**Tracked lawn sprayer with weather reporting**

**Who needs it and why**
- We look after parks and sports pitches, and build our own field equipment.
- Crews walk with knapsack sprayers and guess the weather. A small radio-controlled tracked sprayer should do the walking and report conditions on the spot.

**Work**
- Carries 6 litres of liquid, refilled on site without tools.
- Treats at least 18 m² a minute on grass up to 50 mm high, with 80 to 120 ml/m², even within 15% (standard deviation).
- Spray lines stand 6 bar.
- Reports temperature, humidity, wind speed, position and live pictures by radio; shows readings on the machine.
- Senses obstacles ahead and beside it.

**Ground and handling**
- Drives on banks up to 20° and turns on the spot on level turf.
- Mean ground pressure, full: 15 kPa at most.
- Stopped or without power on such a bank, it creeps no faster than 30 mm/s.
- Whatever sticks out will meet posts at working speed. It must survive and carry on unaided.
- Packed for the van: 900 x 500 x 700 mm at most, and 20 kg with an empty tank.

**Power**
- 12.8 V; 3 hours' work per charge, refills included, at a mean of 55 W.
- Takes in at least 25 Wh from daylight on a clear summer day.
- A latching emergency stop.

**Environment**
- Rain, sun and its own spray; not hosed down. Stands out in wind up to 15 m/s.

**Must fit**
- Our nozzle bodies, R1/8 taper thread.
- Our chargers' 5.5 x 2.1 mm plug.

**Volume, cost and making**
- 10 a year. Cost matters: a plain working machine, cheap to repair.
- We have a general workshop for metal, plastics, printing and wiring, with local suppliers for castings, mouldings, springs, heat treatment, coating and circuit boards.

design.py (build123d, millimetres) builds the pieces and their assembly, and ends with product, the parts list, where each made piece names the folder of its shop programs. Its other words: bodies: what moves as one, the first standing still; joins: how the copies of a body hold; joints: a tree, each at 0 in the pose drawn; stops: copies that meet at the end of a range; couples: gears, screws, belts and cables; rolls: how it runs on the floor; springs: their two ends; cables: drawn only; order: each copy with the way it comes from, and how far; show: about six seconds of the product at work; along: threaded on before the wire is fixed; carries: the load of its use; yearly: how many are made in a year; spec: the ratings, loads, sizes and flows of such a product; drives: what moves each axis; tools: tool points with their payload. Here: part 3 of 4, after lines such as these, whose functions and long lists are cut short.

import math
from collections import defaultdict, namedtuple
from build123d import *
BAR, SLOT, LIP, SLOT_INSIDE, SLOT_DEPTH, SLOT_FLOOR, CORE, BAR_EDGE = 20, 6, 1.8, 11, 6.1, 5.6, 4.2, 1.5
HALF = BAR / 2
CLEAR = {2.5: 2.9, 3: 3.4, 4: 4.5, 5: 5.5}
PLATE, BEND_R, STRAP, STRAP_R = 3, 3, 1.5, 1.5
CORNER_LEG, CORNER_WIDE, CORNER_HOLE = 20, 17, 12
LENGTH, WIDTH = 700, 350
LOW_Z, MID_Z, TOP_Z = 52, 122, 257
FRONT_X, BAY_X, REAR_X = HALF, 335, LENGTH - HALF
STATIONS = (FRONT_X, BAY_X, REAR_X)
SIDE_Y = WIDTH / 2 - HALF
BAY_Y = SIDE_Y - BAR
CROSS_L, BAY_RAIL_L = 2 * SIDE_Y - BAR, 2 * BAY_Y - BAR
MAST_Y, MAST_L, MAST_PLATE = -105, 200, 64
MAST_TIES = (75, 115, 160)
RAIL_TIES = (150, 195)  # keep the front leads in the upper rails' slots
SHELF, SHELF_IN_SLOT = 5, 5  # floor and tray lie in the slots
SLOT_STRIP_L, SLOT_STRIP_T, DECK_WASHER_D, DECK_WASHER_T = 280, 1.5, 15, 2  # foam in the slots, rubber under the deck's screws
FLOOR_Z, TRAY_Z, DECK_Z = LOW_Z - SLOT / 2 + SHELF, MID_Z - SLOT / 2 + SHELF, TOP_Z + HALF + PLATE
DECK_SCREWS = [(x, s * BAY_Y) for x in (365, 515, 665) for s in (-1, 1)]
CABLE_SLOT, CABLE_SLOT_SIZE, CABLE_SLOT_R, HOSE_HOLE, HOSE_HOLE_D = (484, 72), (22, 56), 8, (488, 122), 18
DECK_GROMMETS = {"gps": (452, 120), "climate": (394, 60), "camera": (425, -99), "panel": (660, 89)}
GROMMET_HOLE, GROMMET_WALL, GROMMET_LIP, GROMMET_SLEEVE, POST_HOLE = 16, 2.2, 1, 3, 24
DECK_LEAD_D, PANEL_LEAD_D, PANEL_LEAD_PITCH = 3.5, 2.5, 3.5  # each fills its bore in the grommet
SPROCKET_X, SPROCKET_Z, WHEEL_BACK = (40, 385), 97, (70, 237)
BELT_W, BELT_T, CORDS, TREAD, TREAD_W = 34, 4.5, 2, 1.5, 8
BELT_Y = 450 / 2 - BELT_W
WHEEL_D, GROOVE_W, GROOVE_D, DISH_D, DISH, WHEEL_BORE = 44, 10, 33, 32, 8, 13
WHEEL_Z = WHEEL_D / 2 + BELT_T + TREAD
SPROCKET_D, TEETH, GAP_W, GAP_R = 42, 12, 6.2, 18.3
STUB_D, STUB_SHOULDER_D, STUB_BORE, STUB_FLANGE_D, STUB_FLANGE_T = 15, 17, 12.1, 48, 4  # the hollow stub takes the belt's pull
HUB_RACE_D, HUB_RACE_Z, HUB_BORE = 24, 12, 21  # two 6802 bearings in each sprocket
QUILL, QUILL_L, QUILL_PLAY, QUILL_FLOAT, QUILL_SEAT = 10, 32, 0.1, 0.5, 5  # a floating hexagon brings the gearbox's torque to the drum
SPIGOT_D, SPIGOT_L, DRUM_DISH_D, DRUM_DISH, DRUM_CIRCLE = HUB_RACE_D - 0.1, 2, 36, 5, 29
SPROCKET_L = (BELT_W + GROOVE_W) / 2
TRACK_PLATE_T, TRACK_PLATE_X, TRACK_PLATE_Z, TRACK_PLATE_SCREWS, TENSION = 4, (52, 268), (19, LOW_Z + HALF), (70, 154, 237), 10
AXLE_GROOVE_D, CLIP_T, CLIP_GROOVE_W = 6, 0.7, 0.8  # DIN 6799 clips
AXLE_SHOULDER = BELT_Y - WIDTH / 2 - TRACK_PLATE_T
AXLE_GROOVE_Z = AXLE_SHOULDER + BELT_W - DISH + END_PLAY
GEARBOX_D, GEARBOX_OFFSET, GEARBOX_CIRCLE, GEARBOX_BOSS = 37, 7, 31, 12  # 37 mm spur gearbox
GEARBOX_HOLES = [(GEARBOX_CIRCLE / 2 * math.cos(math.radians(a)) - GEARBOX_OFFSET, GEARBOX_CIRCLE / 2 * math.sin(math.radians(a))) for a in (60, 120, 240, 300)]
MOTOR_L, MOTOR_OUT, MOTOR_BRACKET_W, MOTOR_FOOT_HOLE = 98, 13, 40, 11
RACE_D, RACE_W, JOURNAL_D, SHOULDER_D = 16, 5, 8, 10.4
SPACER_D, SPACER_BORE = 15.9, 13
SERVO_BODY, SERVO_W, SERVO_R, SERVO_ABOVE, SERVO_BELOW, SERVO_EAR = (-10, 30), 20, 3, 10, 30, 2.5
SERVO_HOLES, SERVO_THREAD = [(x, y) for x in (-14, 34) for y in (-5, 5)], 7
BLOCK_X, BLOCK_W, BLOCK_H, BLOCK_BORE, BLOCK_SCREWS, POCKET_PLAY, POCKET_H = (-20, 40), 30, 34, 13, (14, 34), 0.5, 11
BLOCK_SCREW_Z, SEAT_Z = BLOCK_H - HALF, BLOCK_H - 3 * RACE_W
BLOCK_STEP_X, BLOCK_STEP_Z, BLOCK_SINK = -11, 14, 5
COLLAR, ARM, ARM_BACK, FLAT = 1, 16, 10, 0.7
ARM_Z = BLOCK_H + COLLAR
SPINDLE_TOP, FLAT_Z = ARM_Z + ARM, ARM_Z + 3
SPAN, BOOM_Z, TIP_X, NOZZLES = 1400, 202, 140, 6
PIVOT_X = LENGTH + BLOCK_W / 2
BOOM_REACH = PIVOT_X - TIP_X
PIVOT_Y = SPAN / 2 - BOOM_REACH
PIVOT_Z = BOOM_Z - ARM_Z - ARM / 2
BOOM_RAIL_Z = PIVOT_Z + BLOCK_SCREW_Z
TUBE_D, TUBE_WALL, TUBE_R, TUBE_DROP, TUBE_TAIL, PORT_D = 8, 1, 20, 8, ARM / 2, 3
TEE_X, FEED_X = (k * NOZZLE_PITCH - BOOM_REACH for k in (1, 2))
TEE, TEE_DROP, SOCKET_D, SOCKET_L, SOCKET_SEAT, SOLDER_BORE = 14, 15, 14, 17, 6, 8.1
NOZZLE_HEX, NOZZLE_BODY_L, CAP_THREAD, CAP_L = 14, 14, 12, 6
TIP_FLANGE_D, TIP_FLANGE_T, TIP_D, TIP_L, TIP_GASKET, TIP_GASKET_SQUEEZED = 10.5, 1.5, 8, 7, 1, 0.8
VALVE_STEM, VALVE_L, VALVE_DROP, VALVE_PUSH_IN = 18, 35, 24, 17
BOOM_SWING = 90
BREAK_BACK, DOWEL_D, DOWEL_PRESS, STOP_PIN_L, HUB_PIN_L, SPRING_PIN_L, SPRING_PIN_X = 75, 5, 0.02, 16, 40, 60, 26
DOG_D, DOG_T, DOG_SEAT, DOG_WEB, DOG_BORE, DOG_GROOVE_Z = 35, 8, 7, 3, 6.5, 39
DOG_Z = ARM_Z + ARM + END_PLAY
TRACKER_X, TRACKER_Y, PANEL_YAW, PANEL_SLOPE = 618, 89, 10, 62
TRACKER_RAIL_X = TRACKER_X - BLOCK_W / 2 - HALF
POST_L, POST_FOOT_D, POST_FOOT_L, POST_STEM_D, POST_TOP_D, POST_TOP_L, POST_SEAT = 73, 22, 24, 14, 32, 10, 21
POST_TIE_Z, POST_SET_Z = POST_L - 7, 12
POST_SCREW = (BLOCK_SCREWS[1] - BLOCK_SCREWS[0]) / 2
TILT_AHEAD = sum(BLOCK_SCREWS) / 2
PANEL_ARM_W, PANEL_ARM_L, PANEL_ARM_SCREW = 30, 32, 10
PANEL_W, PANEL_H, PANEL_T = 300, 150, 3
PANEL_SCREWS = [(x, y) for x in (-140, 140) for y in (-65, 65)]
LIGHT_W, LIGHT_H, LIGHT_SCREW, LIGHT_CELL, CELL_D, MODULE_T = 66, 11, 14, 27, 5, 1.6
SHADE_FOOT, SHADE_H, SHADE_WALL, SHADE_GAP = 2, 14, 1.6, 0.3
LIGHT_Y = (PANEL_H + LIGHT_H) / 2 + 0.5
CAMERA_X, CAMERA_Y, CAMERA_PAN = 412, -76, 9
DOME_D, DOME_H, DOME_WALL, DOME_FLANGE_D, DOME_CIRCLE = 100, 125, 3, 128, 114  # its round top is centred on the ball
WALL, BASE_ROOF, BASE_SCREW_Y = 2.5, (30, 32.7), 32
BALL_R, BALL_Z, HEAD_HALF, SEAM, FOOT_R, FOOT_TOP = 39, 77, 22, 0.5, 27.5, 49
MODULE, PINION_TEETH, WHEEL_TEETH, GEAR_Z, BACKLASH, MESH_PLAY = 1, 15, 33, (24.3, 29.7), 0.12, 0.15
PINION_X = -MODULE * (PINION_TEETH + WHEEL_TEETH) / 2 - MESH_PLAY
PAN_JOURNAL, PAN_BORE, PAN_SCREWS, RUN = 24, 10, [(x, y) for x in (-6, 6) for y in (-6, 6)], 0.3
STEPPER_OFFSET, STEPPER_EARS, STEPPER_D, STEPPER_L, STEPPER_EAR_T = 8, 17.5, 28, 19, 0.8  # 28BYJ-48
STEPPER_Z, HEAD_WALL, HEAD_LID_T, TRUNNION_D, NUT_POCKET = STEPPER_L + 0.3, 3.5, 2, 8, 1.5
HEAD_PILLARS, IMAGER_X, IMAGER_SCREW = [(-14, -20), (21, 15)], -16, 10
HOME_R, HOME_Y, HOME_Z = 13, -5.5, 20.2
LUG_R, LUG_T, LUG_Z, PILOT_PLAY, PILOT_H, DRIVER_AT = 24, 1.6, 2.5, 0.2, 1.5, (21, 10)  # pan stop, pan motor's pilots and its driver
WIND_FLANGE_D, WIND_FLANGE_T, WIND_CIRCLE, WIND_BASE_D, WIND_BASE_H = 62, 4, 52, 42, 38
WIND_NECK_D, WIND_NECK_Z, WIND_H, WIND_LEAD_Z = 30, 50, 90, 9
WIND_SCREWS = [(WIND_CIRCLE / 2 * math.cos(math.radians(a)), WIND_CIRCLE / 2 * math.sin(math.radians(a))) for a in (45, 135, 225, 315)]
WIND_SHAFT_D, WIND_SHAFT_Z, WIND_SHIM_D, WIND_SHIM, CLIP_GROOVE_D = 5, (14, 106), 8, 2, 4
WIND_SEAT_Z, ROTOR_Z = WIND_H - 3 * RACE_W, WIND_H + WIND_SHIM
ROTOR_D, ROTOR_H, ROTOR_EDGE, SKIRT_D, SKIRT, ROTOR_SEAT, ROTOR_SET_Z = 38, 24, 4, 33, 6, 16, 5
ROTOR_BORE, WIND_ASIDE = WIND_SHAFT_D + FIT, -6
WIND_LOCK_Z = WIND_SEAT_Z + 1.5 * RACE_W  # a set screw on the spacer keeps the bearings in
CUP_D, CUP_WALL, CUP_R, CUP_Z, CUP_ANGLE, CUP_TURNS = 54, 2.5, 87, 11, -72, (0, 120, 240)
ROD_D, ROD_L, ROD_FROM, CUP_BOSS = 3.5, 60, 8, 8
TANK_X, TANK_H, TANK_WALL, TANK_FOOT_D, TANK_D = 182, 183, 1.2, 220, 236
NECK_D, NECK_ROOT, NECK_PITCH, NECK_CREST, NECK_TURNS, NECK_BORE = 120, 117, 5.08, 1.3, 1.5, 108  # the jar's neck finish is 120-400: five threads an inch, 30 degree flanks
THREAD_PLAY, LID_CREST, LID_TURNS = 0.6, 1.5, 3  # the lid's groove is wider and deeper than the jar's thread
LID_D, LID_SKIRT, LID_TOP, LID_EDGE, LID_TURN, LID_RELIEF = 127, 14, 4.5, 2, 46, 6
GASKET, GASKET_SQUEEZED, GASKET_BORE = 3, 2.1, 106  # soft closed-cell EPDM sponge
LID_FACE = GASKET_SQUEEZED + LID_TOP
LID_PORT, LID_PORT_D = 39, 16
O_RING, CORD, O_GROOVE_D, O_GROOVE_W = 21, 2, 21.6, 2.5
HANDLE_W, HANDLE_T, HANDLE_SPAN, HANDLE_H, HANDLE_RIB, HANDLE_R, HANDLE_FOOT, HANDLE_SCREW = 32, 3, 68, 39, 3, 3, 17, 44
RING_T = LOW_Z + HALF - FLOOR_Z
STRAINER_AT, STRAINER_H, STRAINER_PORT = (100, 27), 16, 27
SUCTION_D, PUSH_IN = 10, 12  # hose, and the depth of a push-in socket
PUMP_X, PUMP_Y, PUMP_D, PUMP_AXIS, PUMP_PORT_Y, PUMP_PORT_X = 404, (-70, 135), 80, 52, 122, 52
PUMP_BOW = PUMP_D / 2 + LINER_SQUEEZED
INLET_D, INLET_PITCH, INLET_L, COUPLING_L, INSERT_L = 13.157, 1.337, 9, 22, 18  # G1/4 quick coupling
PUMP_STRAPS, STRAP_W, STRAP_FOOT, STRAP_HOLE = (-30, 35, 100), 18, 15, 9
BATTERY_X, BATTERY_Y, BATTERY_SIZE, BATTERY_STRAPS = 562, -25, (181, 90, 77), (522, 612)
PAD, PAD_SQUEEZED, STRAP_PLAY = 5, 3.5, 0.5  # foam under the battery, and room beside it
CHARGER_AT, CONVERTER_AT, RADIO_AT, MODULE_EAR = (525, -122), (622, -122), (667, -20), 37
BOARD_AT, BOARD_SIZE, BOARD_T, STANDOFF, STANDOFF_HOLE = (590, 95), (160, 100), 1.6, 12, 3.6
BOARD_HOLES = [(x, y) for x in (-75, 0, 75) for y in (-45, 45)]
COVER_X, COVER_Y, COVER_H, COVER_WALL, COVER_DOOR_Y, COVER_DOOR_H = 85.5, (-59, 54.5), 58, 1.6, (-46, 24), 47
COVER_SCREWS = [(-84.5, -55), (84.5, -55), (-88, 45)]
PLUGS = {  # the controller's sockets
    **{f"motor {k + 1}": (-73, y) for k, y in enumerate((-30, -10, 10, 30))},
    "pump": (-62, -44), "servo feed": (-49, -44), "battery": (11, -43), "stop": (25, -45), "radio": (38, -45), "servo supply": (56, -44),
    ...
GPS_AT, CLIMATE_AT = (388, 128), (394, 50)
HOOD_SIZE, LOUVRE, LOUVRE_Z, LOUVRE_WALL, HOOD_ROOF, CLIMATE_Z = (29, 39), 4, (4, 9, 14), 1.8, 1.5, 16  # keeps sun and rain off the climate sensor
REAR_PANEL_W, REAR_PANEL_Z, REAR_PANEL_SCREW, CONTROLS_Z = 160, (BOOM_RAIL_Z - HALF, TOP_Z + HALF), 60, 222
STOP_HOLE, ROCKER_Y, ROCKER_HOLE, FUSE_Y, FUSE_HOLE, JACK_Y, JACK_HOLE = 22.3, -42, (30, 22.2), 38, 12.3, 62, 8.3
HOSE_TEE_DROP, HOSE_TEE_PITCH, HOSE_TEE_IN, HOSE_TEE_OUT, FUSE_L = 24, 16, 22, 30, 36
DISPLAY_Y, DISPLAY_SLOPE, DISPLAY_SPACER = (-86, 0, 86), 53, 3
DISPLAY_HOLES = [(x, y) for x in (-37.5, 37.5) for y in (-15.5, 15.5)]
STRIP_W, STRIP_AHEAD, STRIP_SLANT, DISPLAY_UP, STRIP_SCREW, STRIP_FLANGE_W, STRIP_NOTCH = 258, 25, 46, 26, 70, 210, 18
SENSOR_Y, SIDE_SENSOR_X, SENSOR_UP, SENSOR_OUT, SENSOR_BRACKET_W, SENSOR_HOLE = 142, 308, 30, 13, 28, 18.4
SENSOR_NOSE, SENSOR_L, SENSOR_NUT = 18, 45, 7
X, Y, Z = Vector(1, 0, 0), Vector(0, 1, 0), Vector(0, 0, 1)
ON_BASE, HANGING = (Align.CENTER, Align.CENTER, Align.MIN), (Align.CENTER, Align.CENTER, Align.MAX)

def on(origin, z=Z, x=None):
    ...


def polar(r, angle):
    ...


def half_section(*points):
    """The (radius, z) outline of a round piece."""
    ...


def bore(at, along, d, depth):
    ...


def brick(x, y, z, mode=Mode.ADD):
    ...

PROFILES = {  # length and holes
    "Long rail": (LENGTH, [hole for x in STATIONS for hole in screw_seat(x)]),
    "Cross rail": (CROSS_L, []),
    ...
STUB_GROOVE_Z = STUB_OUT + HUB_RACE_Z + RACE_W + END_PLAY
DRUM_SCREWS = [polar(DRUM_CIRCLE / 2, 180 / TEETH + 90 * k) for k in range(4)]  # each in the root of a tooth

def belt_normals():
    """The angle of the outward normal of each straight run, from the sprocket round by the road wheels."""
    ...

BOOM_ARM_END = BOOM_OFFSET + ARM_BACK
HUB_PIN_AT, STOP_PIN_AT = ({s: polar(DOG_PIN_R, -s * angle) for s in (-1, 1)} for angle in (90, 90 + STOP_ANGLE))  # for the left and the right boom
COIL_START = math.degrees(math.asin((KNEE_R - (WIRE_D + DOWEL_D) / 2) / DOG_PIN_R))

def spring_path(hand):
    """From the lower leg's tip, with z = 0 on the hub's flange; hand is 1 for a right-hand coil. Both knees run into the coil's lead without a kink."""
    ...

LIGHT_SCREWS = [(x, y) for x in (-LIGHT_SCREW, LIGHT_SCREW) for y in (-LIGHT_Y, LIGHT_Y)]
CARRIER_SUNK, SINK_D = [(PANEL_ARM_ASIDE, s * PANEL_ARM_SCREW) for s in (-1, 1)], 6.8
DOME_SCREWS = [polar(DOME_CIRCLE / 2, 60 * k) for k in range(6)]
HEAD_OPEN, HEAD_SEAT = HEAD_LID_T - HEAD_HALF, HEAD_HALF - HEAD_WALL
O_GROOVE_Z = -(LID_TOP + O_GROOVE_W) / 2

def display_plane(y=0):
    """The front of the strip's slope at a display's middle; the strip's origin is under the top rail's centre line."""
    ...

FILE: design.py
def sealing_grommet(d, leads):
    """Shuts a hole in the deck; it is slit to take the leads with their plugs on, and its raised sleeve hugs them."""
    r, lip, top = GROMMET_HOLE / 2, GROMMET_HOLE / 2 + GROMMET_LIP, PLATE + GROMMET_SLEEVE
    with BuildPart() as plug:
        revolve(half_section((0, -GROMMET_LIP), (lip, -GROMMET_LIP), (lip, 0), (r, 0), (r, PLATE), (lip, PLATE), (lip, PLATE + GROMMET_LIP), (r - 2, top), (0, top)), Axis.Z)
        with GridLocations(0, PANEL_LEAD_PITCH, 1, leads):
            Hole(d / 2)
    return plug.part


def make_buffer():
    with BuildPart() as buffer:
        Cone(5, 6, 5, align=HANGING)
    return buffer.part


NUT_TOP, NUT_BOTTOM = -0.6, -4.9


def make_slot_nut():
    side = [(2.85, NUT_TOP), (2.85, -LIP), (5, -LIP), (5, -3.2), (3.3, NUT_BOTTOM)]
    with BuildPart() as nut:
        with BuildSketch(Plane.YZ):
            Polygon(*[(-y, z) for y, z in side], *side[::-1], align=None)
        extrude(amount=5, both=True)
        with Locations((3.8, 0, NUT_BOTTOM)):
            Sphere(1.15)  # the spring ball keeps it where it is put
        Hole(2.5)
    return nut.part


def make_corner_bracket():
    with BuildPart() as bracket:
        with BuildSketch(Plane.XZ):
            Polygon((0, 0), (CORNER_LEG, 0), (CORNER_LEG, PLATE), (PLATE, CORNER_LEG), (0, CORNER_LEG), align=None)
        extrude(amount=CORNER_WIDE / 2, both=True)
        brick((PLATE, 30), (2 - CORNER_WIDE / 2, CORNER_WIDE / 2 - 2), (PLATE, 30), Mode.SUBTRACT)
        bore((CORNER_HOLE, 0, 0), Z, CLEAR[5], PLATE)
        bore((0, 0, CORNER_HOLE), X, CLEAR[5], PLATE)
    return bracket.part


# ---------------------------------------------------------------- places and order of assembly

places, bodies, groups, loaded = defaultdict(list), defaultdict(list, frame=[]), [], {}
joins, joints, stops, springs, couples, drives, rolling, pivots = [], [], [], [], [], [], [], {}
SIDES = {-1: "left", 1: "right"}


def point(at, *local):
    return (at * Pos(*local)).position


def heading(at, local=Z):
    return point(at, *local) - at.position


def put(name, at, body="frame"):
    places[name].append(at)
    bodies[body].append(f"{name}-{len(places[name])}")
    return bodies[body][-1]


def step(copies, way, travel):
    return {"put": copies, "from": way, "travel": travel}


def fit(steps, name, at, travel, body="frame", way=Z):
    """Places one copy, or a list of them, and brings it in along its own axis."""
    spots = at if isinstance(at, list) else [at]
    copies = [put(name, spot, body) for spot in spots]
    steps.append(step(copies, heading(spots[0], way), travel))
    return copies if isinstance(at, list) else copies[0]


def aside(name, steps):
    groups.append({"group": name, "steps": steps})
    return ["@" + name]


def start(copy):
    return [{"put": [copy]}]


def rail(name, origin, along, up=Z):
    """A profile, which is loaded with its slot nuts before it goes in."""
    copy = put(name, on(origin, up, along))
    loaded[copy] = step([], along, PROFILES[name][0] + BAR)
    aside(copy + " with nuts", start(copy) + [loaded[copy]])
    return copy


def with_nuts(*rails):
    return [f"@{copy} with nuts" for copy in rails]


def bolt(steps, copy, spots, name="Slot screw", grip=PLATE, travel=35):
    """Screws into slot nuts; each spot lies on the profile's face, with its X along the slot."""
    loaded[copy]["put"] += [put("Slot nut", at) for at in spots]
    return fit(steps, name, [at * Pos(0, 0, grip) for at in spots], travel)


def end_screws(steps, centres, out):
    fit(steps, "End screw", [on(Vector(centre) + out * (HALF - SLOT_DEPTH), out) for centre in centres], 34)


def corner(steps, first, second, origin, along, up):
    """A bracket screwed to the first profile; returns what screws it to the second."""
    at = on(origin, up, along)
    fit(steps, "Corner bracket", at, 25)
    bolt(steps, first, [at * Pos(CORNER_HOLE, 0, 0)])
    return second, [on(point(at, 0, 0, CORNER_HOLE), along, up)]


def through_bolts(steps, spots, grip, body="frame"):
    fit(steps, "M4 screw", spots, 20, body)
    for name, depth in (("M4 washer", grip), ("M4 nut", grip + 0.8)):
        fit(steps, name, [at * Pos(0, 0, -depth) * Rot(180, 0, 0) for at in spots], 12, body)


def bearing(steps, kind, at, inner_body, outer_body, seat, way=Z, travel=20):
    rings = [put(f"{kind} inner ring", at, inner_body), put(f"{kind} outer ring", at, outer_body)]
    steps.append(step(rings, heading(at, way), travel))
    if seat:
        joins.append([rings[1], seat, "press"])
    return rings


def hinge(name, parent, at, span=None, way=Z, **more):
    joints.append({"name": name, "type": "hinge", "on": parent, "moves": name, "at": at.position, "axis": heading(at, way), **({"range": span} if span else {}), **more})


def track_unit(steps, s, end, x, low_rail):
    out, name = Y * s, f"{SIDES[s]} {end}"
    fit(steps, "Track plate", on((x, s * WIDTH / 2 + (s > 0) * TRACK_PLATE_T, 0), -Y, X), 10, way=Z * -s)
    spots = [on((x + back, s * WIDTH / 2, LOW_Z), out, X) for back in TRACK_PLATE_SCREWS]
    fit(steps, "M5 washer", [at * Pos(0, 0, TRACK_PLATE_T) for at in spots], 10)
    bolt(steps, low_rail, spots, "Plate screw", TRACK_PLATE_T + 1)
    face = on((x, s * (SIDE_Y + MOTOR_OUT), SPROCKET_Z), out, Z)
    lug = Vector(*polar(1, belt_normals()[-1]))
    hub = on((x, s * BELT_Y, SPROCKET_Z), out, (lug.X, 0, lug.Y))
    drive = f"{name} sprocket"
    motor = [put("Track motor", face), put("Track motor shaft", on(face.position, out, heading(hub, X)), drive)]
    steps.append(step(motor, -out, 50))
    fit(steps, "Sprocket stub", face * Pos(0, 0, PLATE), 22)
    fit(steps, "Long M3 screw", [face * Pos(*at, PLATE + STUB_FLANGE_T) for at in GEARBOX_HOLES], 14)
    sprocket = put("Sprocket", hub, drive)
    build = start(sprocket)
    bearing(build, "Sprocket bearing", hub, "frame", drive, sprocket, -Z, 8)
    bearing(build, "Sprocket bearing", hub * Pos(0, 0, HUB_RACE_Z), "frame", drive, sprocket, Z, 14)
    steps.append(step(aside(drive, build), out, 25))
    fit(steps, "Retaining ring", face * Pos(0, 0, PLATE + STUB_GROOVE_Z), 8)
    fit(steps, "Quill", hub * Pos(0, 0, SPROCKET_L + QUILL_SEAT - QUILL_FLOAT - QUILL_L), QUILL_L, drive)
    fit(steps, "Sprocket drum", hub * Pos(0, 0, SPROCKET_L), 10, drive)
    fit(steps, "Sprocket screw", [hub * Pos(*at, BELT_W - DRUM_DISH) for at in DRUM_SCREWS], 20, drive)
    hinge(drive, "frame", on(hub.position, -Y))
    drives.append({"joint": drive, "by": motor, "rated": 1.2, "peak": 2.1, "speed": 600})  # the peak is what the bridge's 2.9 A gives
    belt = put("Track belt", on((x, s * (BELT_Y + BELT_W / 2), 0), -Y, X))
    for k, back in enumerate(WHEEL_BACK):
        body, foot = f"{name} wheel {k + 1}", on((x + back, s * (WIDTH / 2 + TRACK_PLATE_T), WHEEL_Z), out, X)
        seat = foot * Pos(0, 0, AXLE_SHOULDER)
        wheel = put("Road wheel", seat, body)
        build = start(wheel)
        bearing(build, "Wheel bearing", seat, "frame", body, wheel, -Z, 8)
        bearing(build, "Wheel bearing", seat * Pos(0, 0, BELT_W - DISH - RACE_W), "frame", body, wheel, Z, 14)
        fit(build, "Stub axle", foot, 30, way=-Z)
        build.append({"put": [put("Axle clip", foot * Pos(0, 0, AXLE_GROOVE_Z))], "path": [-X * 7, out * 12]})
        steps.append(step(aside(body, build), out, 20))
        inside = foot * on((0, 0, -TRACK_PLATE_T), -Z, X)
        fit(steps, "M5 washer", inside, 10)
        fit(steps, "Axle screw", inside * Pos(0, 0, 1), 20)
        hinge(body, "frame", on(seat.position, -Y))
        couples.append({"follows": body, "drive": drive, "ratio": (SPROCKET_D / 2 + CORDS) / (WHEEL_D / 2 + CORDS), "between": [sprocket, wheel], "belt": belt})
        rolling.append([body, wheel])
    steps.append({"put": [belt], "in_place": "wound"})  # the endless belt is rolled on with the rear wheel slid forward in its slot


def side_frame(s):
    y = s * SIDE_Y
    low, mid = rail("Long rail", (0, y, LOW_Z), X, -Z), rail("Long rail", (0, y, MID_Z), X)
    posts = [rail("Short post", (x, y, LOW_Z + HALF), Z, X) for x in STATIONS]
    steps = [{"put": with_nuts(low)}, step(with_nuts(*posts), Z, 20)]
    end_screws(steps, [(x, y, LOW_Z) for x in STATIONS], -Z)
    fit(steps, "Motor bracket", [on((x, y, LOW_Z + HALF), Z, X * s) for x in SPROCKET_X], 20)
    bolt(steps, low, [Pos(x + k * MOTOR_FOOT_HOLE, y, LOW_Z + HALF) for x in SPROCKET_X for k in (-1, 1)])
    steps.append(step(with_nuts(mid), Z, 20))
    end_screws(steps, [(x, y, MID_Z) for x in STATIONS], Z)
    for end, x in zip(("front", "rear"), SPROCKET_X):
        track_unit(steps, s, end, x, low)
    return aside(f"{SIDES[s]} side", steps), low, mid, posts


def cross_member(name, x, z, length, posts, up, first=()):
    """A rail across the robot with a bracket at each end, on its upper (up = 1) or lower face; first: what is screwed to it before those."""
    copy = rail(name, (x, -length / 2, z), Y)
    build = [{"put": with_nuts(copy)}, *first]
    later = {s: corner(build, copy, posts[s], (x, s * length / 2, z + up * HALF), Y * -s, Z * up) for s in SIDES}
    return copy, aside(copy + " with brackets", build), later


def pivot_unit(name, at, parent, turn, span, speed, kind="Spindle"):
    """Block, bearings, servo and spindle; turn is the spindle's angle in the block. Returns the group and the spindle's place."""
    block, spindle = put("Pivot block", at, parent), at * Rot(0, 0, turn)
    shaft = put(kind, spindle, name)
    build = start(shaft)  # its collar lies on the anvil, and the bearings are pressed on by their inner rings
    upper = bearing(build, "Pivot bearing", at * Pos(0, 0, BLOCK_H - RACE_W), name, parent, block, -Z, 26)
    fit(build, "Bearing spacer", at * Pos(0, 0, SEAT_Z + RACE_W), 20, parent, -Z)
    lower = bearing(build, "Pivot bearing", at * Pos(0, 0, SEAT_Z), name, parent, block, -Z)
    joins.extend([rings[0], shaft, "press"] for rings in (lower, upper))
    build = start(block) + [step(aside(name + " spindle", build), heading(at), 26)]  # a sleeve presses on the upper outer ring, and the spacer takes the force to the lower one
    servo = [put("Servo", at, parent), put("Servo output", spindle, name)]
    build.append(step(servo, heading(at, -Z), 20))
    fit(build, "M3 screw", [at * on((x, y, -SERVO_EAR), -Z) for x, y in SERVO_HOLES], 10, parent)
    if kind == "Spindle":  # a boom's screw also holds its hub, and goes in with that
        fit(build, "Spindle screw", spindle * Pos(0, 0, SPINDLE_TOP), 44, name)
    hinge(name, parent, at, span)
    drives.append({"joint": name, "by": servo, "rated": 1.5, "peak": 3, "speed": speed})
    pivots[name] = at
    return aside(name + " pivot", build), spindle


def lock_on_spindle(steps, foot, body, height=ARM / 2, travel=9):
    fit(steps, "Set screw", foot * on((FLAT - JOURNAL_D / 2 - 6, 0, height), -X), travel, body)


def nozzle(steps, port, body):
    seat = port * Pos(0, 0, -NOZZLE_BODY_L)
    tip = seat * Pos(0, 0, -TIP_GASKET_SQUEEZED)
    for name, at in (("Nozzle body", port), ("Nozzle gasket", seat * Pos(0, 0, -(TIP_GASKET + TIP_GASKET_SQUEEZED) / 2)), ("Nozzle", tip), ("Nozzle cap", tip * Pos(0, 0, -TIP_FLANGE_T))):
        fit(steps, name, at, 16, body, -Z)

def boom(steps, s, boom_rail, buffer):
    name, swung, at = f"{SIDES[s]} boom", f"{SIDES[s]} break-back", on((PIVOT_X, s * PIVOT_Y, PIVOT_Z), Z, Y * -s)
    unit, spindle = pivot_unit(name, at, "frame", -s * 90, sorted((0, -s * BOOM_SWING)), 60, "Boom spindle")
    steps.append(step(unit, X, 30))
    bolt(steps, boom_rail, [on((LENGTH, s * (PIVOT_Y - x), BOOM_RAIL_Z), X, Y) for x in BLOCK_SCREWS], "Block screw", BLOCK_W - BLOCK_SINK, 40)
    root, foot = Pos(PIVOT_X, s * SIDE_Y, BOOM_Z), at * Rot(0, 0, 180) * Pos(0, 0, ARM_Z)
    arm = put("Boom arm", foot, swung)
    build = start(arm)
    joins.append([fit(build, "Arm bush", foot, ARM + 4, swung, -Z), arm, "press"])
    joins.append([fit(build, "Spring pin", foot * Pos(SPRING_PIN_X, 0, 0), ARM + 4, swung), arm, "press"])
    pinned = aside(name + " arm", build)
    tube, tee, feed = put("Boom tube", root, swung), root * Pos(TEE_X, 0, 0), root * Pos(FEED_X, 0, 0) * Rot(0, 0, 90 - 90 * s)
    socket = root * Pos(-BOOM_REACH, 0, SOCKET_SEAT - SOCKET_L - TUBE_R - TUBE_DROP)
    build = start(tube)
    for piece, spot, travel, way in (("Nozzle tee", tee, TUBE_TAIL + TEE - TEE_X, X), ("Feed tee", feed, TUBE_TAIL + TEE - FEED_X, X * s), ("Nozzle socket", socket, 10, -Z), ("Tube plug", root * on((TUBE_TAIL, 0, 0), X), 18, Z)):
        joins.append([fit(build, piece, spot, travel, swung, way), tube, "solder"])
    for port in (socket, tee * Pos(0, 0, -TEE_DROP), root * Pos(FEED_X, 0, -TEE_DROP)):
        nozzle(build, port, swung)
    build.append(step(pinned, X, ARM + 4))
    fit(build, "Set screw", foot * on((BOOM_ARM_END, 0, ARM / 2), X), 9, swung)
    stud = feed * on((0, TEE_DROP, 0), Z, Y)
    lever = stud * Pos(VALVE_STEM, 0, 0)
    valve = [put("Valve", stud, swung), put("Valve lever", lever, f"{SIDES[s]} valve")]
    build.append(step(valve, Y * s, 12))
    steps.append(step(aside(name, build), Z, 30))
    flange = spindle * Pos(0, 0, DOG_Z)
    hub = put("Boom hub", flange, name)
    build = start(hub)
    stop = fit(build, "Stop pin", flange * Pos(*STOP_PIN_AT[s], DOG_T - STOP_PIN_L), DOG_T + 4, name, -Z)
    joins.append([stop, hub, "press"])
    joins.append([fit(build, "Hub pin", flange * Pos(*HUB_PIN_AT[s]), HUB_PIN_L + 4, name), hub, "press"])
    steps.append({"put": aside(name + " hub", build), "path": [Z * (STOP_PIN_L - DOG_T + 1), X * 60]})
    fit(steps, "Hub screw", flange * Pos(0, 0, DOG_SEAT + DOG_WEB), 85, name)
    lock_on_spindle(steps, flange, name, DOG_T / 2, 16)
    coil, wire = foot * Pos(0, 0, DOG_Z + DOG_T - ARM_Z) * Rot(0, 0, -s * COIL_START), spring_path(-s)
    spring = fit(steps, f"{SIDES[s].title()} boom spring", coil, 40, name)
    fit(steps, "Retaining ring", flange * Pos(0, 0, DOG_GROOVE_Z), 8, name)
    springs.append({"copy": spring, "from": [name, point(coil, *(wire @ 0))], "to": [swung, point(coil, *(wire @ 1))], "window": True})
    ends = {-s * BREAK_BACK: [arm, stop], s * BOOM_SWING: [tube, buffer]}
    hinge(swung, name, at, sorted(ends), after={name: -s * BOOM_SWING})
    stops.extend({"joint": swung, "at": angle, "between": pair} for angle, pair in ends.items())
    hinge(f"{SIDES[s]} valve", swung, lever, sorted((0, s * 90)), holds_by=valve)
    return point(stud, VALVE_L, 0, -VALVE_DROP)


def tracker(steps, spindle):
    foot = spindle * Pos(0, 0, ARM_Z)
    post = put("Tracker post", foot, "panel turn")
    build = start(post)
    joins.append([fit(build, "Post seal", foot * Pos(0, 0, PLATE - COLLAR), 12, "panel turn", -Z), post, "press"])
    steps.append(step(aside("tracker post", build), Z, 25))
    lock_on_spindle(steps, foot, "panel turn", POST_SET_Z)
    at = foot * on((-TILT_AHEAD, BLOCK_SCREW_Z, POST_L + BLOCK_W / 2), -Y, X)
    unit, axle = pivot_unit("panel tilt", at, "panel turn", 90 + PANEL_SLOPE, [15 - PANEL_SLOPE, 75 - PANEL_SLOPE], 30)
    steps.append(step(unit, Z, 20))
    fit(steps, "Post screw", [foot * Pos(s * POST_SCREW, 0, POST_L + BLOCK_W - BLOCK_SINK) for s in (-1, 1)], 45, "panel turn")
    arm = axle * Pos(0, 0, ARM_Z)
    fit(steps, "Panel arm", arm, 22, "panel tilt")
    lock_on_spindle(steps, arm, "panel tilt")
    back = axle * on((PANEL_ARM_L, 0, BLOCK_SCREW_Z), X, Z)
    front = back * Pos(0, 0, PLATE)
    fit(steps, "Panel carrier", back, 10, "panel tilt")
    fit(steps, "Sunk screw", [front * Pos(*at) for at in CARRIER_SUNK], 12, "panel tilt")
    fit(steps, "Solar panel", front, 15, "panel tilt")
    fit(steps, "Short M3 screw", [front * Pos(*at, PANEL_T) for at in PANEL_SCREWS], 12, "panel tilt")
    edges = [front * Rot(0, 0, turn) * Pos(0, LIGHT_Y) for turn in (180, 0)]
    fit(steps, "Light sensor", edges, 10, "panel tilt")
    fit(steps, "Light shade", [at * Pos(0, 0, MODULE_T) for at in edges], 10, "panel tilt")
    fit(steps, "Board screw", [front * Pos(*at, MODULE_T + SHADE_FOOT) for at in LIGHT_SCREWS], 12, "panel tilt")
    tie = put("Post tie", foot * Pos(0, 0, POST_TIE_Z), "panel turn")
    steps.append({"put": [tie], "in_place": "tied"})
    joins.append([tie, post, "tie"])
    return foot, front


def camera():
    base = Pos(CAMERA_X, CAMERA_Y, DECK_Z)
    yoke = base * Rot(0, 0, CAMERA_PAN)
    ball = yoke * Pos(0, 0, BALL_Z)
    face = put("Camera face", ball, "camera tilt")
    build = start(face)
    fit(build, "Camera module", ball, 25, "camera tilt", X)
    fit(build, "Small tapping screw", [ball * on((IMAGER_X + 1.6, 0, s * IMAGER_SCREW), X) for s in (-1, 1)], 9, "camera tilt")
    eye = aside("camera eye", build)
    head = put("Camera head", ball, "camera tilt")
    build, seat = start(head), ball * on((0, HEAD_SEAT, 0), Y, X)
    tilt = [put("Stepper", seat, "camera tilt"), put("Stepper shaft", seat, "camera pan")]
    build.append(step(tilt, heading(seat, -Z), 52))
    ears = [seat * Pos(STEPPER_OFFSET, s * STEPPER_EARS, 0) for s in (-1, 1)]
    fit(build, "M3 nut", [at * Pos(0, 0, HEAD_WALL - NUT_POCKET) for at in ears], 10, "camera tilt")
    fit(build, "Short M3 screw", [at * on((0, 0, -STEPPER_EAR_T), -Z, X) for at in ears], 46, "camera tilt")
    build.append(step(eye, heading(ball, -X), 32))
    joins.append([face, head, "glue"])
    lid, cheek = put("Head lid", ball, "camera tilt"), put("Idler yoke", yoke, "camera pan")
    on_lid, on_cheek = start(lid), start(cheek)
    joins.append([fit(on_lid, "Home switch", ball * on((0, HEAD_OPEN, HOME_R), Y, X), 8, "camera tilt"), lid, "glue"])
    joins.append([fit(on_cheek, "Magnet", ball * on((0, -HEAD_HALF - SEAM - 1, HOME_R), Y), 10, "camera pan"), cheek, "glue"])
    build.append(step(aside("head lid", on_lid), heading(ball, -Y), 10))
    fit(build, "Small tapping screw", [ball * on((x, -HEAD_HALF, z), -Y) for x, z in HEAD_PILLARS], 9, "camera tilt")
    joins.append([fit(build, "Drive yoke", yoke, 30, "camera pan", Y), tilt[1], "glue"])
    build.append(step(aside("idler yoke", on_cheek), heading(yoke, -Y), 30))
    upper = aside("camera ball", build)
    motor = base * Pos(PINION_X, 0, STEPPER_Z)
    pan = [put("Stepper", motor), put("Stepper shaft", motor, "camera pinion")]
    build = [{"put": pan}]
    pinion = fit(build, "Pan pinion", motor * Pos(0, 0, 4), 9, "camera pinion")
    joins.append([pinion, pan[1], "glue"])
    pan_motor = aside("pan motor", build)
    floor = put("Camera floor", base)
    build = start(floor)
    for name, at in (("Home switch", Pos(HOME_R, HOME_Y, HOME_Z)), ("Pan driver", Pos(*DRIVER_AT, WALL))):
        joins.append([fit(build, name, base * at, 22), floor, "glue"])
    lower = aside("camera floor", build)
    spindle = put("Pan spindle", yoke, "camera pan")
    build = start(spindle)
    joins.append([fit(build, "Magnet", yoke * Pos(*polar(HOME_R, -30), GEAR_Z[0]), 5, "camera pan", -Z), spindle, "glue"])
    geared = aside("pan spindle", build)
    build = start(put("Camera base", base)) + [step(upper, Z, 25), step(geared, -Z, 40)]
    fit(build, "Long tapping screw", [yoke * on((*at, GEAR_Z[0]), -Z) for at in PAN_SCREWS], 40, "camera pan")
    build.append(step(pan_motor, -Z, 35))
    fit(build, "Short tapping screw", [motor * on((STEPPER_OFFSET, s * STEPPER_EARS, -STEPPER_EAR_T), -Z) for s in (-1, 1)], 32)
    build.append(step(lower, -Z, 35))
    hinge("camera pan", "frame", base, [-175 - CAMERA_PAN, 175 - CAMERA_PAN])
    hinge("camera pinion", "frame", motor)
    hinge("camera tilt", "camera pan", ball, [-15, 75], Y)
    couples.append({"follows": "camera pinion", "drive": "camera pan", "ratio": -WHEEL_TEETH / PINION_TEETH, "between": [pinion, spindle]})
    drives.append({"joint": "camera pan", "by": pan, "rated": 0.06, "peak": 0.07, "speed": 35})
    drives.append({"joint": "camera tilt", "by": tilt, "rated": 0.03, "peak": 0.034, "speed": 50})
    return aside("camera", build), base, ball


def wind_sensor(steps, plate):
    at = plate * Pos(0, WIND_ASIDE, PLATE)
    holder = put("Barrier holder", at * Rot(0, 0, -90))
    build = start(holder)
    joins.append([fit(build, "Light barrier", at * Rot(0, 0, -90), 10), holder, "glue"])
    barrier = aside("light barrier", build)
    housing, shaft = put("Wind housing", at), put("Wind shaft", at, "wind rotor")
    build = start(shaft)
    fit(build, "Circlip", at * Pos(0, 0, WIND_SEAT_Z - CLIP_GROOVE_W), 10, "wind rotor", -X)
    lower = bearing(build, "Wind bearing", at * Pos(0, 0, WIND_SEAT_Z), "wind rotor", "frame", housing, Z, 36)
    fit(build, "Bearing spacer", at * Pos(0, 0, WIND_SEAT_Z + RACE_W), 32)
    upper = bearing(build, "Wind bearing", at * Pos(0, 0, WIND_H - RACE_W), "wind rotor", "frame", housing, Z, 26)
    joins.extend([rings[0], shaft, "press"] for rings in (lower, upper))
    fit(build, "Rotor shim", at * Pos(0, 0, WIND_H), 20, "wind rotor")
    cartridge = aside("wind shaft", build)
    rotor = at * Pos(0, 0, ROTOR_Z) * Rot(0, 0, CUP_ANGLE)
    hub = put("Rotor hub", rotor, "wind rotor")
    build = start(hub)
    for angle in CUP_TURNS:
        spoke = rotor * Rot(0, 0, angle) * Pos(0, 0, CUP_Z)
        arm = fit(build, "Cup arm", spoke * Pos(ROD_FROM, 0, 0), 15, "wind rotor", X)
        cup = fit(build, "Wind cup", spoke * on((CUP_R, CUP_BOSS / 2, 0), -Y, X), 12, "wind rotor", X)
        joins.extend([[arm, hub, "glue"], [cup, arm, "glue"]])
    cups = aside("wind cups", build)
    build = start(housing) + [step(cartridge, Z, 80)]
    joins.append([fit(build, "Shutter", at, 26, "wind rotor", -Z), shaft, "glue"])
    fit(build, "Small set screw", at * on((SPACER_D / 2 + 6, 0, WIND_LOCK_Z), X), 20)
    build.append(step(barrier, -Z, 15))
    steps.append(step(aside("wind sensor", build), Z, 20))
    for xy in WIND_SCREWS:
        through_bolts(steps, [at * Pos(*xy, WIND_FLANGE_T)], WIND_FLANGE_T + PLATE)
    steps.append(step(cups, Z, 20))
    fit(steps, "Set screw", rotor * on((-WIND_SHAFT_D / 2 - 6, 0, ROTOR_SET_Z), -X), 18, "wind rotor")
    tie = put("Housing tie", at * Pos(0, 0, 26))
    steps.append({"put": [tie], "in_place": "tied"})
    joins.append([tie, housing, "tie"])
    hinge("wind rotor", "frame", at)
    return at


def tank(steps):
    foot = Pos(TANK_X, 0, FLOOR_Z) * Rot(0, 0, LID_TURN)
    rim = foot * Pos(0, 0, TANK_H)
    jar, strainer = put("Tank", foot), put("Strainer", Pos(*STRAINER_AT, FLOOR_Z + TANK_WALL))
    steps.append(step([jar], Z, 240))
    steps.append({"put": [strainer], "path": [[0, 0, 20], [TANK_X - STRAINER_AT[0], -STRAINER_AT[1], 0], [0, 0, TANK_H]]})
    joins.extend([[jar, "Floor-1", "rests"], [strainer, jar, "rests"]])
    lid, top = put("Tank lid", rim, "lid"), rim * Pos(0, 0, LID_FACE)
    build = start(lid)
    gasket = fit(build, "Lid gasket", rim * Pos(0, 0, GASKET_SQUEEZED - GASKET), 20, "lid", -Z)
    joins.append([fit(build, "Hose bush", top * Pos(0, LID_PORT), 12, "lid"), lid, "snap"])
    fit(build, "Lid handle", top, 10, "lid")
    through_bolts(build, [top * Pos(s * HANDLE_SCREW, 0, HANDLE_T) for s in (-1, 1)], HANDLE_T + LID_TOP, "lid")
    steps.append({**step(aside("lid", build), Z, LID_TURNS * NECK_PITCH), "lead": NECK_PITCH, "at": rim.position})
    joints.append({"name": "lid", "type": "screw", "on": "frame", "moves": "lid", "at": rim.position, "axis": Z, "pitch": NECK_PITCH, "range": [0, 360 * LID_TURNS], "comes_out": True, "holds_by": [gasket, jar]})
    filler = top * Pos(0, -LID_PORT)
    build = start(put("Vent cap", filler, "filler"))
    seal = fit(build, "O-ring", filler * Pos(0, 0, O_GROOVE_Z + O_GROOVE_W / 2), 10, "filler", -Z)
    steps.append(step(aside("filler", build), Z, 15))
    joints.append({"name": "filler", "type": "slide", "on": "lid", "moves": "filler", "at": filler.position, "axis": Z, "range": [0, 15], "loose": True, "holds_by": [seal, lid]})


INLET = on((PUMP_X - PUMP_PORT_X, PUMP_PORT_Y, TRAY_Z + PUMP_AXIS - 6), -X, Z)


def from_under_the_tray(steps, screw, spots):
    below = [at * on((0, 0, -SHELF), -Z) for at in spots]
    fit(steps, "M3 washer", below, 8)
    fit(steps, screw, [at * Pos(0, 0, 0.5) for at in below], 16)


def tray_parts(steps):
    def strap_bolts(spots, half):
        through_bolts(steps, [at * Pos(s * (half + STRAP + STRAP_HOLE), 0, STRAP) for at in spots for s in (-1, 1)], STRAP + SHELF)

    fit(steps, "Slot grommet", Pos(*CABLE_SLOT, TRAY_Z - SHELF), 15)
    spots = [Pos(PUMP_X, y, TRAY_Z) for y in PUMP_STRAPS]
    joins.extend([pad, "Tray-1", "glue"] for pad in fit(steps, "Pump pad", [at * Rot(0, 0, 90) for at in spots], 30))
    fit(steps, "Pump", Pos(PUMP_X, 0, TRAY_Z), 30)
    for at in spots:
        strap = put("Pump strap", at)
        build = start(strap)
        joins.append([fit(build, "Strap liner", at, 100, way=-Z), strap, "glue"])
        steps.append(step(aside(strap + " with liner", build), Z, 100))
    strap_bolts(spots, PUMP_BOW)
    steps.append(step([put("Coupling body", INLET), put("Coupling insert", INLET * Pos(0, 0, COUPLING_L))], -X, 60))
    joins.extend([pad, "Tray-1", "glue"] for pad in fit(steps, "Battery pad", [Pos(x, BATTERY_Y, TRAY_Z) for x in BATTERY_STRAPS], 30))
    fit(steps, "Battery", Pos(BATTERY_X, BATTERY_Y, TRAY_Z + PAD_SQUEEZED), 30)
    spots = [Pos(x, BATTERY_Y, TRAY_Z) * Rot(0, 0, 90) for x in BATTERY_STRAPS]
    fit(steps, "Battery strap", spots, 100)
    strap_bolts(spots, BATTERY_SIZE[1] / 2 + STRAP_PLAY)
    for name, (x, y) in (("Solar charger", CHARGER_AT), ("Servo converter", CONVERTER_AT)):
        fit(steps, name, Pos(x, y, TRAY_Z), 30)
        through_bolts(steps, [Pos(x + s * MODULE_EAR, y, TRAY_Z + PLATE) for s in (-1, 1)], PLATE + SHELF)
    joins.append([fit(steps, "Radio", Pos(*RADIO_AT, TRAY_Z), 30), "Tray-1", "glue"])  # mounting tape
    feet = [Pos(*BOARD_AT, TRAY_Z) * Pos(*at) for at in BOARD_HOLES]
    fit(steps, "Standoff", feet, 20)
    from_under_the_tray(steps, "Long M3 screw", feet)
    fit(steps, "Controller board", Pos(*BOARD_AT, TRAY_Z + STANDOFF), 30)
    fit(steps, "Short M3 screw", [at * Pos(0, 0, STANDOFF + BOARD_T) for at in feet], 10)


def rear_panel(steps, rails):
    back = on((LENGTH, 0, 0), X, Y)
    panel, face = put("Rear panel", back), back * Pos(0, CONTROLS_Z, PLATE)
    build = start(panel)
    for name, nut, y, travel in (("Stop button", "Stop button nut", 0, 42), ("Fuse holder", "Fuse holder nut", FUSE_Y, 40), ("Charge socket", "Socket nut", JACK_Y, 16)):
        fit(build, name, face * Pos(y, 0), travel)
        fit(build, nut, face * on((y, 0, -PLATE), -Z, Y), travel)
    joins.append([fit(build, "Main switch", face * Pos(ROCKER_Y, 0), 32), panel, "snap"])
    steps.append(step(aside("rear panel", build), X, 50))
    for z, copy in rails.items():
        bolt(steps, copy, [back * Pos(s * REAR_PANEL_SCREW, z) for s in (-1, 1)])


def displays(steps, top_rail):
    under = Pos(BAY_X, 0, TOP_Z - HALF)
    build = start(put("Display strip", under))
    for y in DISPLAY_Y:
        face = under * Location(display_plane(y))
        back = face * Pos(0, 0, DISPLAY_SPACER)
        fit(build, "Display spacer", [face * Pos(*at) for at in DISPLAY_HOLES], 6)
        build.append(step([put("Display board", back), put("Display glass", back * Pos(0, 0, MODULE_T))], heading(face), 15))
        fit(build, "Board screw", [back * Pos(*at, MODULE_T) for at in DISPLAY_HOLES], 10)
    steps.append(step(aside("displays", build), -X, 30))
    bolt(steps, top_rail, [under * on((0, s * STRIP_SCREW, 0), -Z, Y) for s in (-1, 1)])
    return under


def obstacle_sensor(steps, copy, origin, out):
    foot = on(origin, Z, out.cross(Z))
    fit(steps, "Sensor bracket", foot, 15)
    bolt(steps, copy, [foot])
    face = foot * on((0, SENSOR_OUT + PLATE, SENSOR_UP), Y, X)
    build = start(put("Obstacle sensor", face))
    fit(build, "Sensor nut", face * on((0, 0, -PLATE), -Z, X), 32)
    steps.append({"put": aside(f"obstacle sensor {len(places['Obstacle sensor'])}", build), "path": [-out * (SENSOR_NOSE + 6), -X * 50 * abs(out.Y) + Z * 10, Z * 150]})
    fit(steps, "Sensor nut", face, SENSOR_NOSE + 4)
    return point(face, 0, 0, SENSOR_NOSE - SENSOR_L - 4)


# Base frame, with floor and tray in its slots
sides = {s: side_frame(s) for s in SIDES}
low_rails, mid_rails = ({s: sides[s][k] for s in SIDES} for k in (1, 2))
cross = {(x, z): cross_member("Cross rail", x, z, CROSS_L, {s: sides[s][3][k] for s in SIDES}, up) for k, x in enumerate(STATIONS) for z, up in ((LOW_Z, 1), (MID_Z, -1))}
order = [{"put": sides[-1][0]}]
for _, member, later in cross.values():
    order.append(step(member, Y, 20))
    bolt(order, *later[-1], travel=110)
for name, x, z in (("Floor", (FRONT_X + BAY_X) / 2, FLOOR_Z), ("Tray", (BAY_X + REAR_X) / 2, TRAY_Z)):
    sheet = put(name, Pos(0, 0, z - SHELF))
    build = start(sheet)
    joins += [[strip, sheet, "glue"] for strip in fit(build, "Slot strip", [Pos(x, s * (CROSS_L + SHELF_IN_SLOT) / 2, z) for s in SIDES], 5)]
    order.append(step(aside(name.lower(), build), Y, WIDTH))
order.append(step(sides[1][0], Y, 100))
for _, _, later in cross.values():
    bolt(order, *later[1], travel=110)
ring = put("Tank ring", Pos(TANK_X, 0, FLOOR_Z))
order.append(step([ring], Z, 90))
joins.append([ring, "Floor-1", "glue"])
joins += [[pad, ring, "glue"] for pad in fit(order, "Tank pad", [Pos(TANK_X, 0, FLOOR_Z + RING_T) * Rot(0, 0, turn) for turn in (0, 120, 240)], 10)]
for s in SIDES:
    keeper = on((TANK_X, s * SIDE_Y, LOW_Z + HALF), Z, X * s)
    fit(order, "Ring keeper", keeper, 10)
    bolt(order, low_rails[s], [keeper])

# Rear bay
bay_posts = {x: {s: rail(name, (x, s * BAY_Y, MID_Z + HALF), Z, Y * s) for s in SIDES} for x, name in ((BAY_X, "Front bay post"), (REAR_X, "Rear bay post"))}
for x, posts in bay_posts.items():
    order.append(step(with_nuts(*posts.values()), Z, 20))
    for s in SIDES:
        bolt(order, *corner(order, cross[x, MID_Z][0], posts[s], (x, s * BAY_RAIL_L / 2, MID_Z + HALF), Y * -s, Z))
tray_parts(order)
boom_rail = rail("Tie rail", (REAR_X, -BAY_RAIL_L / 2, BOOM_RAIL_Z), Y)
order.append(step(with_nuts(boom_rail), X, 30))
top_rails = {s: rail("Top rail", (BAY_X - HALF, s * BAY_Y, TOP_Z), X) for s in SIDES}
order.append(step(with_nuts(*top_rails.values()), Z, 20))
end_screws(order, [(x, s * BAY_Y, TOP_Z) for x in bay_posts for s in SIDES], Z)
mast = rail("Mast", (REAR_X, MAST_Y, TOP_Z + HALF), Z, X)
mast_steps = [step(with_nuts(mast), Z, 20)]
end_screws(mast_steps, [(REAR_X, MAST_Y, TOP_Z)], -Z)
bay_rails = {}
for (x, posts), name, first in zip(bay_posts.items(), ("Bay rail", "Mast rail"), ((), mast_steps)):
    bay_rails[x], member, later = cross_member(name, x, TOP_Z, BAY_RAIL_L, posts, -1, first)
    order.append(step(member, Z, 45))
    for s in SIDES:
        bolt(order, *later[s])
tracker_rail = rail("Tie rail", (TRACKER_RAIL_X, -BAY_RAIL_L / 2, TOP_Z), Y)
build = [{"put": with_nuts(tracker_rail)}]
unit, tracker_spindle = pivot_unit("panel turn", on((TRACKER_X, TRACKER_Y, TOP_Z - BLOCK_SCREW_Z), Z, -Y), "frame", 90 + PANEL_YAW, [-90 - PANEL_YAW, 90 - PANEL_YAW], 30)
build.append(step(unit, X, 20))
bolt(build, tracker_rail, [on((TRACKER_RAIL_X + HALF, TRACKER_Y - x, TOP_Z), X, Y) for x in BLOCK_SCREWS], "Block screw", BLOCK_W - BLOCK_SINK, 40)
order.append(step(aside("tracker rail", build), Z, 70))
for s in SIDES:
    end_screws(order, [(REAR_X, s * BAY_Y, BOOM_RAIL_Z), (TRACKER_RAIL_X, s * BAY_Y, TOP_Z)], Y * s)
rear_panel(order, {TOP_Z: bay_rails[REAR_X], BOOM_RAIL_Z: boom_rail})
strip = displays(order, bay_rails[BAY_X])
behind_the_panel = on((LENGTH, 0, BOOM_RAIL_Z), X, Y)
fit(order, "Hose tee", tee := behind_the_panel * Pos(0, 0, PLATE), 25)
fit(order, "M5 washer", tee * Pos(0, 0, PLATE), 10)
bolt(order, boom_rail, [behind_the_panel], "Axle screw", 2 * PLATE + 1)

# The mast's brackets, the deck and what stands on it
for s in SIDES:
    bolt(order, *corner(order, bay_rails[REAR_X], mast, (REAR_X, MAST_Y + s * HALF, TOP_Z + HALF), Y * s, Z))
camera_group, camera_base, camera_ball = camera()
deck = put("Deck", Pos(0, 0, TOP_Z + HALF))
build = start(deck)
for name, at in DECK_GROMMETS.items():
    fit(build, "Panel grommet" if name == "panel" else "Grommet", Pos(*at, TOP_Z + HALF), 10)
build.append(step(camera_group, Z, 10))
fit(build, "Tapping screw", [camera_base * on((0, s * BASE_SCREW_Y, -PLATE), -Z) for s in SIDES], 16)
dome_foot = camera_base * Pos(0, 0, GASKET_SQUEEZED)
dome = put("Camera dome", dome_foot)
domed = start(dome)
dome_flange = fit(domed, "Dome flange", dome_foot, 8, way=-Z)
dome_gasket = fit(domed, "Dome gasket", dome_foot * Pos(0, 0, -GASKET), 8, way=-Z)
joins += [[dome_flange, dome, "glue"], [dome_gasket, dome_flange, "glue"]]
build.append(step(aside("camera dome", domed), Z, DOME_H + 5))
through_bolts(build, [dome_foot * Pos(*at, PLATE) for at in DOME_SCREWS], 2 * PLATE + GASKET_SQUEEZED)
hood, gps = put("Climate hood", Pos(*CLIMATE_AT, DECK_Z)), fit(build, "GPS receiver", Pos(*GPS_AT, DECK_Z), 10)
hooded = start(hood)
joins.append([fit(hooded, "Climate sensor", on((*CLIMATE_AT, DECK_Z + CLIMATE_Z), -Z, X), 20), hood, "glue"])
build.append(step(aside("climate hood", hooded), Z, 10))
joins += [[copy, deck, "glue"] for copy in (gps, hood)]  # mounting tape
order.append(step(aside("deck", build), Z, MAST_L + 10))
for s in SIDES:
    spots = [Pos(x, y, TOP_Z + HALF) for x, y in DECK_SCREWS if y * s > 0]
    fit(order, "Deck washer", [at * Pos(0, 0, PLATE) for at in spots], 10)
    bolt(order, top_rails[s], spots, "Plate screw", PLATE + DECK_WASHER_T)
post_foot, panel_front = tracker(order, tracker_spindle)
fit(order, "Mast plate", mast_top := Pos(REAR_X, MAST_Y, TOP_Z + HALF + MAST_L), 10)
fit(order, "Drum screw", mast_top * Pos(0, 0, PLATE), 20)
wind = wind_sensor(order, mast_top)
ties = [put("Mast tie", Pos(REAR_X, MAST_Y, TOP_Z + HALF + z)) for z in MAST_TIES]
order.append({"put": ties, "in_place": "tied"})
joins += [[tie, mast, "tie"] for tie in ties]

# The controller's cover once the leads are plugged in, then obstacle sensors, booms and tank
order.append({"put": [put("Controller cover", Pos(*BOARD_AT, TRAY_Z))], "path": [Z * 20, Y * 130]})
from_under_the_tray(order, "Tapping screw", [Pos(*BOARD_AT, TRAY_Z) * Pos(*at) for at in COVER_SCREWS])
sensor_tails, valve_ports = {}, {}
for s in SIDES:
    sensor_tails[s] = (obstacle_sensor(order, cross[FRONT_X, MID_Z][0], (FRONT_X, s * SENSOR_Y, MID_Z + HALF), -X),
                       obstacle_sensor(order, mid_rails[s], (SIDE_SENSOR_X, s * SIDE_Y, MID_Z + HALF), Y * s))
    buffer = fit(order, "Boom buffer", on((BAY_X, s * (BAY_Y + HALF), BOOM_Z), Y * -s), 8, way=-Z)
    joins.append([buffer, bay_posts[BAY_X][s], "glue"])
    ties = [put("Rail tie", on((x, s * SIDE_Y, MID_Z), X, -Z)) for x in RAIL_TIES]
    order.append({"put": ties, "in_place": "tied"})
    joins += [[tie, mid_rails[s], "tie"] for tie in ties]
    valve_ports[s] = boom(order, s, boom_rail, buffer)
tank(order)


# ---------------------------------------------------------------- cables and hoses

# Supply rails
#   12.8 V battery, 15 Ah, 30 A protection: red lead by the 20 A fuse and the 25 A main switch, black lead straight, to the controller's 24 A terminal.
#   12.8 V drive rail, 12.3 A with every load at its rating, 19.3 A at their peaks: behind the controller's 30 A relay, whose coil runs through the stop button and a transistor.
#     The rail is charged through 10 ohms before the relay closes, and the processor reads its voltage, so that a welded contact shows.
#   6 V, 8 A: servo converter, fed from the drive rail. 5 V, 2 A and 3.3 V, 0.2 A: on the controller, ahead of the relay.
#   Solar panel, 18 V, 0.3 A: through the charger to the battery's protected charge port, as does the charge socket.
# Loads
#   Track motors, 1.7 A rated, held to 2.9 A: a DRV8871 each; the six-core cable also brings the encoder's two lines to the processor.
#     Brakes: two relays on the stop chain short the four motors whenever the stop is pressed or the supply is off.
#   Pump, 3.5 A: low-side MOSFET with a flyback diode, by the red two-core lead. Servos, 2 A stalled: a three-core lead each; their potentiometers are inside.
#   Camera, 5 V, 0.8 A: white lead to the pan driver in its base, which has the pan motor and its switch; two leads up the neck to the module, which has the tilt motor and its switch.
#   Obstacle sensors, wind barrier, climate sensor, GPS, radio and displays: 5 V or 3.3 V and their signals, a lead each. Light sensors: a six-core lead, a signal for each cell.
# The leads of camera and wind sensor have 1 mm plugs at those ends, which pass the holes of deck, camera floor, neck and wind housing. Leads from above dip before they go under the controller's cover.
cables = []
PLUG_Z = TRAY_Z + STANDOFF + BOARD_T + 1


def cable(d, finish, first, points, last):
    """points: places on the frame, or (body, place); first and last: the directions at its ends."""
    owners = [p[0] if isinstance(p[0], str) else "frame" for p in map(tuple, points)]
    spots = [Vector(p[1] if isinstance(tuple(p)[0], str) else p) for p in points]
    ways = [first, *(((c - b) / (c - b).length ** 2 + (b - a) / (b - a).length ** 2).normalized() for a, b, c in zip(spots, spots[1:], spots[2:])), last]
    cables.append({"d": d, "finish": finish, "through": [list(row) for row in zip(owners, spots, ways)]})


def to_plug(d, finish, first, points, name):
    plug = Vector(*BOARD_AT, PLUG_Z) + Vector(PLUGS[name])
    back = Vector(points[-1]) - plug
    cable(d, finish, first, [*points, plug + Vector(back.X, back.Y).normalized() * 13 + Z * 25, plug + Z * 11, plug], -Z)


def by_the_door(y, z=155):
    return [(BOARD_AT[0] - COVER_X - 2, y, z)]


def up_the_slot(lane):
    x, y = CABLE_SLOT[0], CABLE_SLOT[1] - 21 + 6 * lane
    return [(x - 45, y - 6, 94), (x - 14, y, 99), (x, y, TRAY_Z - 8), (x, y, TRAY_Z + 8), (x + 4, y + 2, 149)]


def under_the_eave(x, way, y=28):
    """A drip loop between battery and cover; way is the direction along X in which the lead runs."""
    return [(x - 42 * way, y, 190), (x - 38 * way, y, 158), (x - 22 * way, y - 1, 143), (x - 6 * way, y, 152)]


def down_the_deck(name, dy=0):
    x, y = DECK_GROMMETS[name]
    return [(x, y + dy, DECK_Z + dz) for dz in (6, 4, -5, -8)]


BLACK, RED, WHITE, CLEAR_HOSE = "black rubber", "#c0281e plastic", "white plastic", "clear"
for s, lane in ((-1, 0), (1, 4)):
    cap, height = s * (SIDE_Y + MOTOR_OUT - MOTOR_L), SPROCKET_Z - GEARBOX_OFFSET
    inward = [(318, s * 116, 100), (345, s * 76, 92), (385, s * 30 + 10, 86)]
    to_plug(4, BLACK, Y * -s, [(SPROCKET_X[0], cap, height), (57, s * 62, 92), (76, s * 83, 98), (89, s * 132, 114), (125, s * 157.5, MID_Z), (150, s * 158, MID_Z), (235, s * 158, MID_Z),
                               (260, s * 157, MID_Z), (278, s * 150, MID_Z - 1), (300, s * 136, 111), *inward, *up_the_slot(lane)], f"motor {2 + s}")
    to_plug(4, BLACK, Y * -s, [(SPROCKET_X[1], cap, height), (SPROCKET_X[1] + 6, s * 58, height), (416, s * 18 + 32, 91), *up_the_slot(lane + 1)], f"motor {3 + s}")
    front, side = sensor_tails[s]
    to_plug(3.5, BLACK, X, [front, (45, s * 147, 158), (72, s * 162, 140), (100, s * SIDE_Y, 130), (120, s * SIDE_Y, 129.5), (200, s * SIDE_Y, 129.5), (220, s * SIDE_Y, 130), (250, s * 161, 138), (280, s * 142, 130),
                            *[(x, y, z + 5) for x, y, z in inward], *up_the_slot(lane + 2), *by_the_door(70 + 6 * lane, 163)], f"obstacle {2 + s}")
    to_plug(3.5, BLACK, Y * -s, [side, (SIDE_SENSOR_X, s * 128, 154), (310, s * 114, 126), (322, s * 96, 102), (350, s * 62, 98), (390, s * 20 + 20, 94), *up_the_slot(lane + 3), *by_the_door(76 + 6 * lane, 163)], f"obstacle {3 + s}")
    lead = point(pivots[f"{SIDES[s]} boom"], SERVO_BODY[1], 0, 4 - SERVO_BELOW)
    to_plug(2.5, BLACK, Y * -s, [lead, (708, s * 76, 141), (692, s * 56 + 4, 150), (684, s * 14 + 14, 148), (666, 30 + s, 147 + 2 * s), (655, 46, 160)], f"servo {1 + (s > 0)}")
    cable(8, CLEAR_HOSE, X, [point(tee, s * HOSE_TEE_PITCH / 2, -HOSE_TEE_DROP, HOSE_TEE_OUT), (759, s * 20, 156), (771, s * 54, 147),
                             (f"{SIDES[s]} break-back", (715, s * 184, 135)), (f"{SIDES[s]} break-back", valve_ports[s])], Z)  # 270 free between its sockets

port_z = TRAY_Z + PUMP_AXIS - 6
bush = Vector(TANK_X, 0, FLOOR_Z + TANK_H) + Vector(*polar(LID_PORT, LID_TURN + 90))
cable(SUCTION_D, RED, X, [(STRAINER_AT[0] + STRAINER_PORT, STRAINER_AT[1], FLOOR_Z + TANK_WALL + STRAINER_H / 2), (bush.X, bush.Y, 96), bush - Z * 40, bush - Z * 6, bush + Z * 12, bush + Z * 16, (144, 52, 281), (127, 98, 278), (101, 134, 254), (85, 148, 220),
                   (94, 146, 185), (126, 134, 165), (185, 128, 163), (280, PUMP_PORT_Y, port_z), point(INLET, 0, 0, COUPLING_L + INSERT_L)], X)
cable(8, CLEAR_HOSE, X, [(PUMP_X + PUMP_PORT_X, PUMP_PORT_Y, port_z), (*HOSE_HOLE, 136), (HOSE_HOLE[0] + 1, HOSE_HOLE[1], 118), (530, 114, 80), (630, 20, 86), (686, 0, 90), (707, 0, 106), point(tee, 0, -HOSE_TEE_DROP - HOSE_TEE_IN, 8)], Z)
to_plug(4, RED, -Y, [(PUMP_X - 12, PUMP_Y[0], 152), (400, -92, 144), (440, -96, 138), (465, -60, 140), (466, 10, 144), (480, 42, 156), *by_the_door(52, 162)], "pump")

battery_end, panel_back = BATTERY_X + BATTERY_SIZE[0] / 2, LENGTH + PLATE

cable(3.5, RED, X, [(battery_end, -6, 184), (667, 7, 188), (656, 28, 192), (642, 40, 207), (panel_back - FUSE_L, FUSE_Y, CONTROLS_Z - 2)], X)
cable(3.5, RED, -X, [(panel_back - FUSE_L, FUSE_Y, CONTROLS_Z + 3), (648, 20, 230), (652, -22, 230), (panel_back - 28, ROCKER_Y + 3, CONTROLS_Z)], X)
to_plug(3.5, RED, -X, [(panel_back - 28, ROCKER_Y - 3, CONTROLS_Z), (654, -30, 219), (642, 14, 214), *under_the_eave(598, -1)], "battery")
to_plug(3.5, BLACK, X, [(battery_end, 4, 170), (668, 16, 166), (654, 29, 154), (626, 31, 150)], "battery")
to_plug(3, BLACK, -X, [(panel_back - 38, 0, CONTROLS_Z), (653, 14, 214), *under_the_eave(610, -1, 25)], "stop")
cable(3, RED, -X, [(panel_back - 13, JACK_Y, CONTROLS_Z), (668, 56, 206), (672, 28, 184), (668, 2, 180), (battery_end, -8, 180)], -X)
cable(3, RED, Y, [(CHARGER_AT[0] + 20, CHARGER_AT[1] + 20, TRAY_Z + 8), (560, -88, 136), (640, -86, 140), (668, -68, 146), (battery_end, -52, 148)], -X)
to_plug(3.5, RED, Y, [(CONVERTER_AT[0] - 24, CONVERTER_AT[1] + 18, TRAY_Z + 9), (586, -84, 152), (580, -78, 200), (580, -52, 214), (584, 12, 214), *under_the_eave(546, -1)], "servo feed")
to_plug(3.5, RED, Y, [(CONVERTER_AT[0] + 16, CONVERTER_AT[1] + 18, TRAY_Z + 9), (634, -84, 152), (602, -78, 200), (596, -52, 213), (596, 12, 215), *under_the_eave(638, 1)], "servo supply")
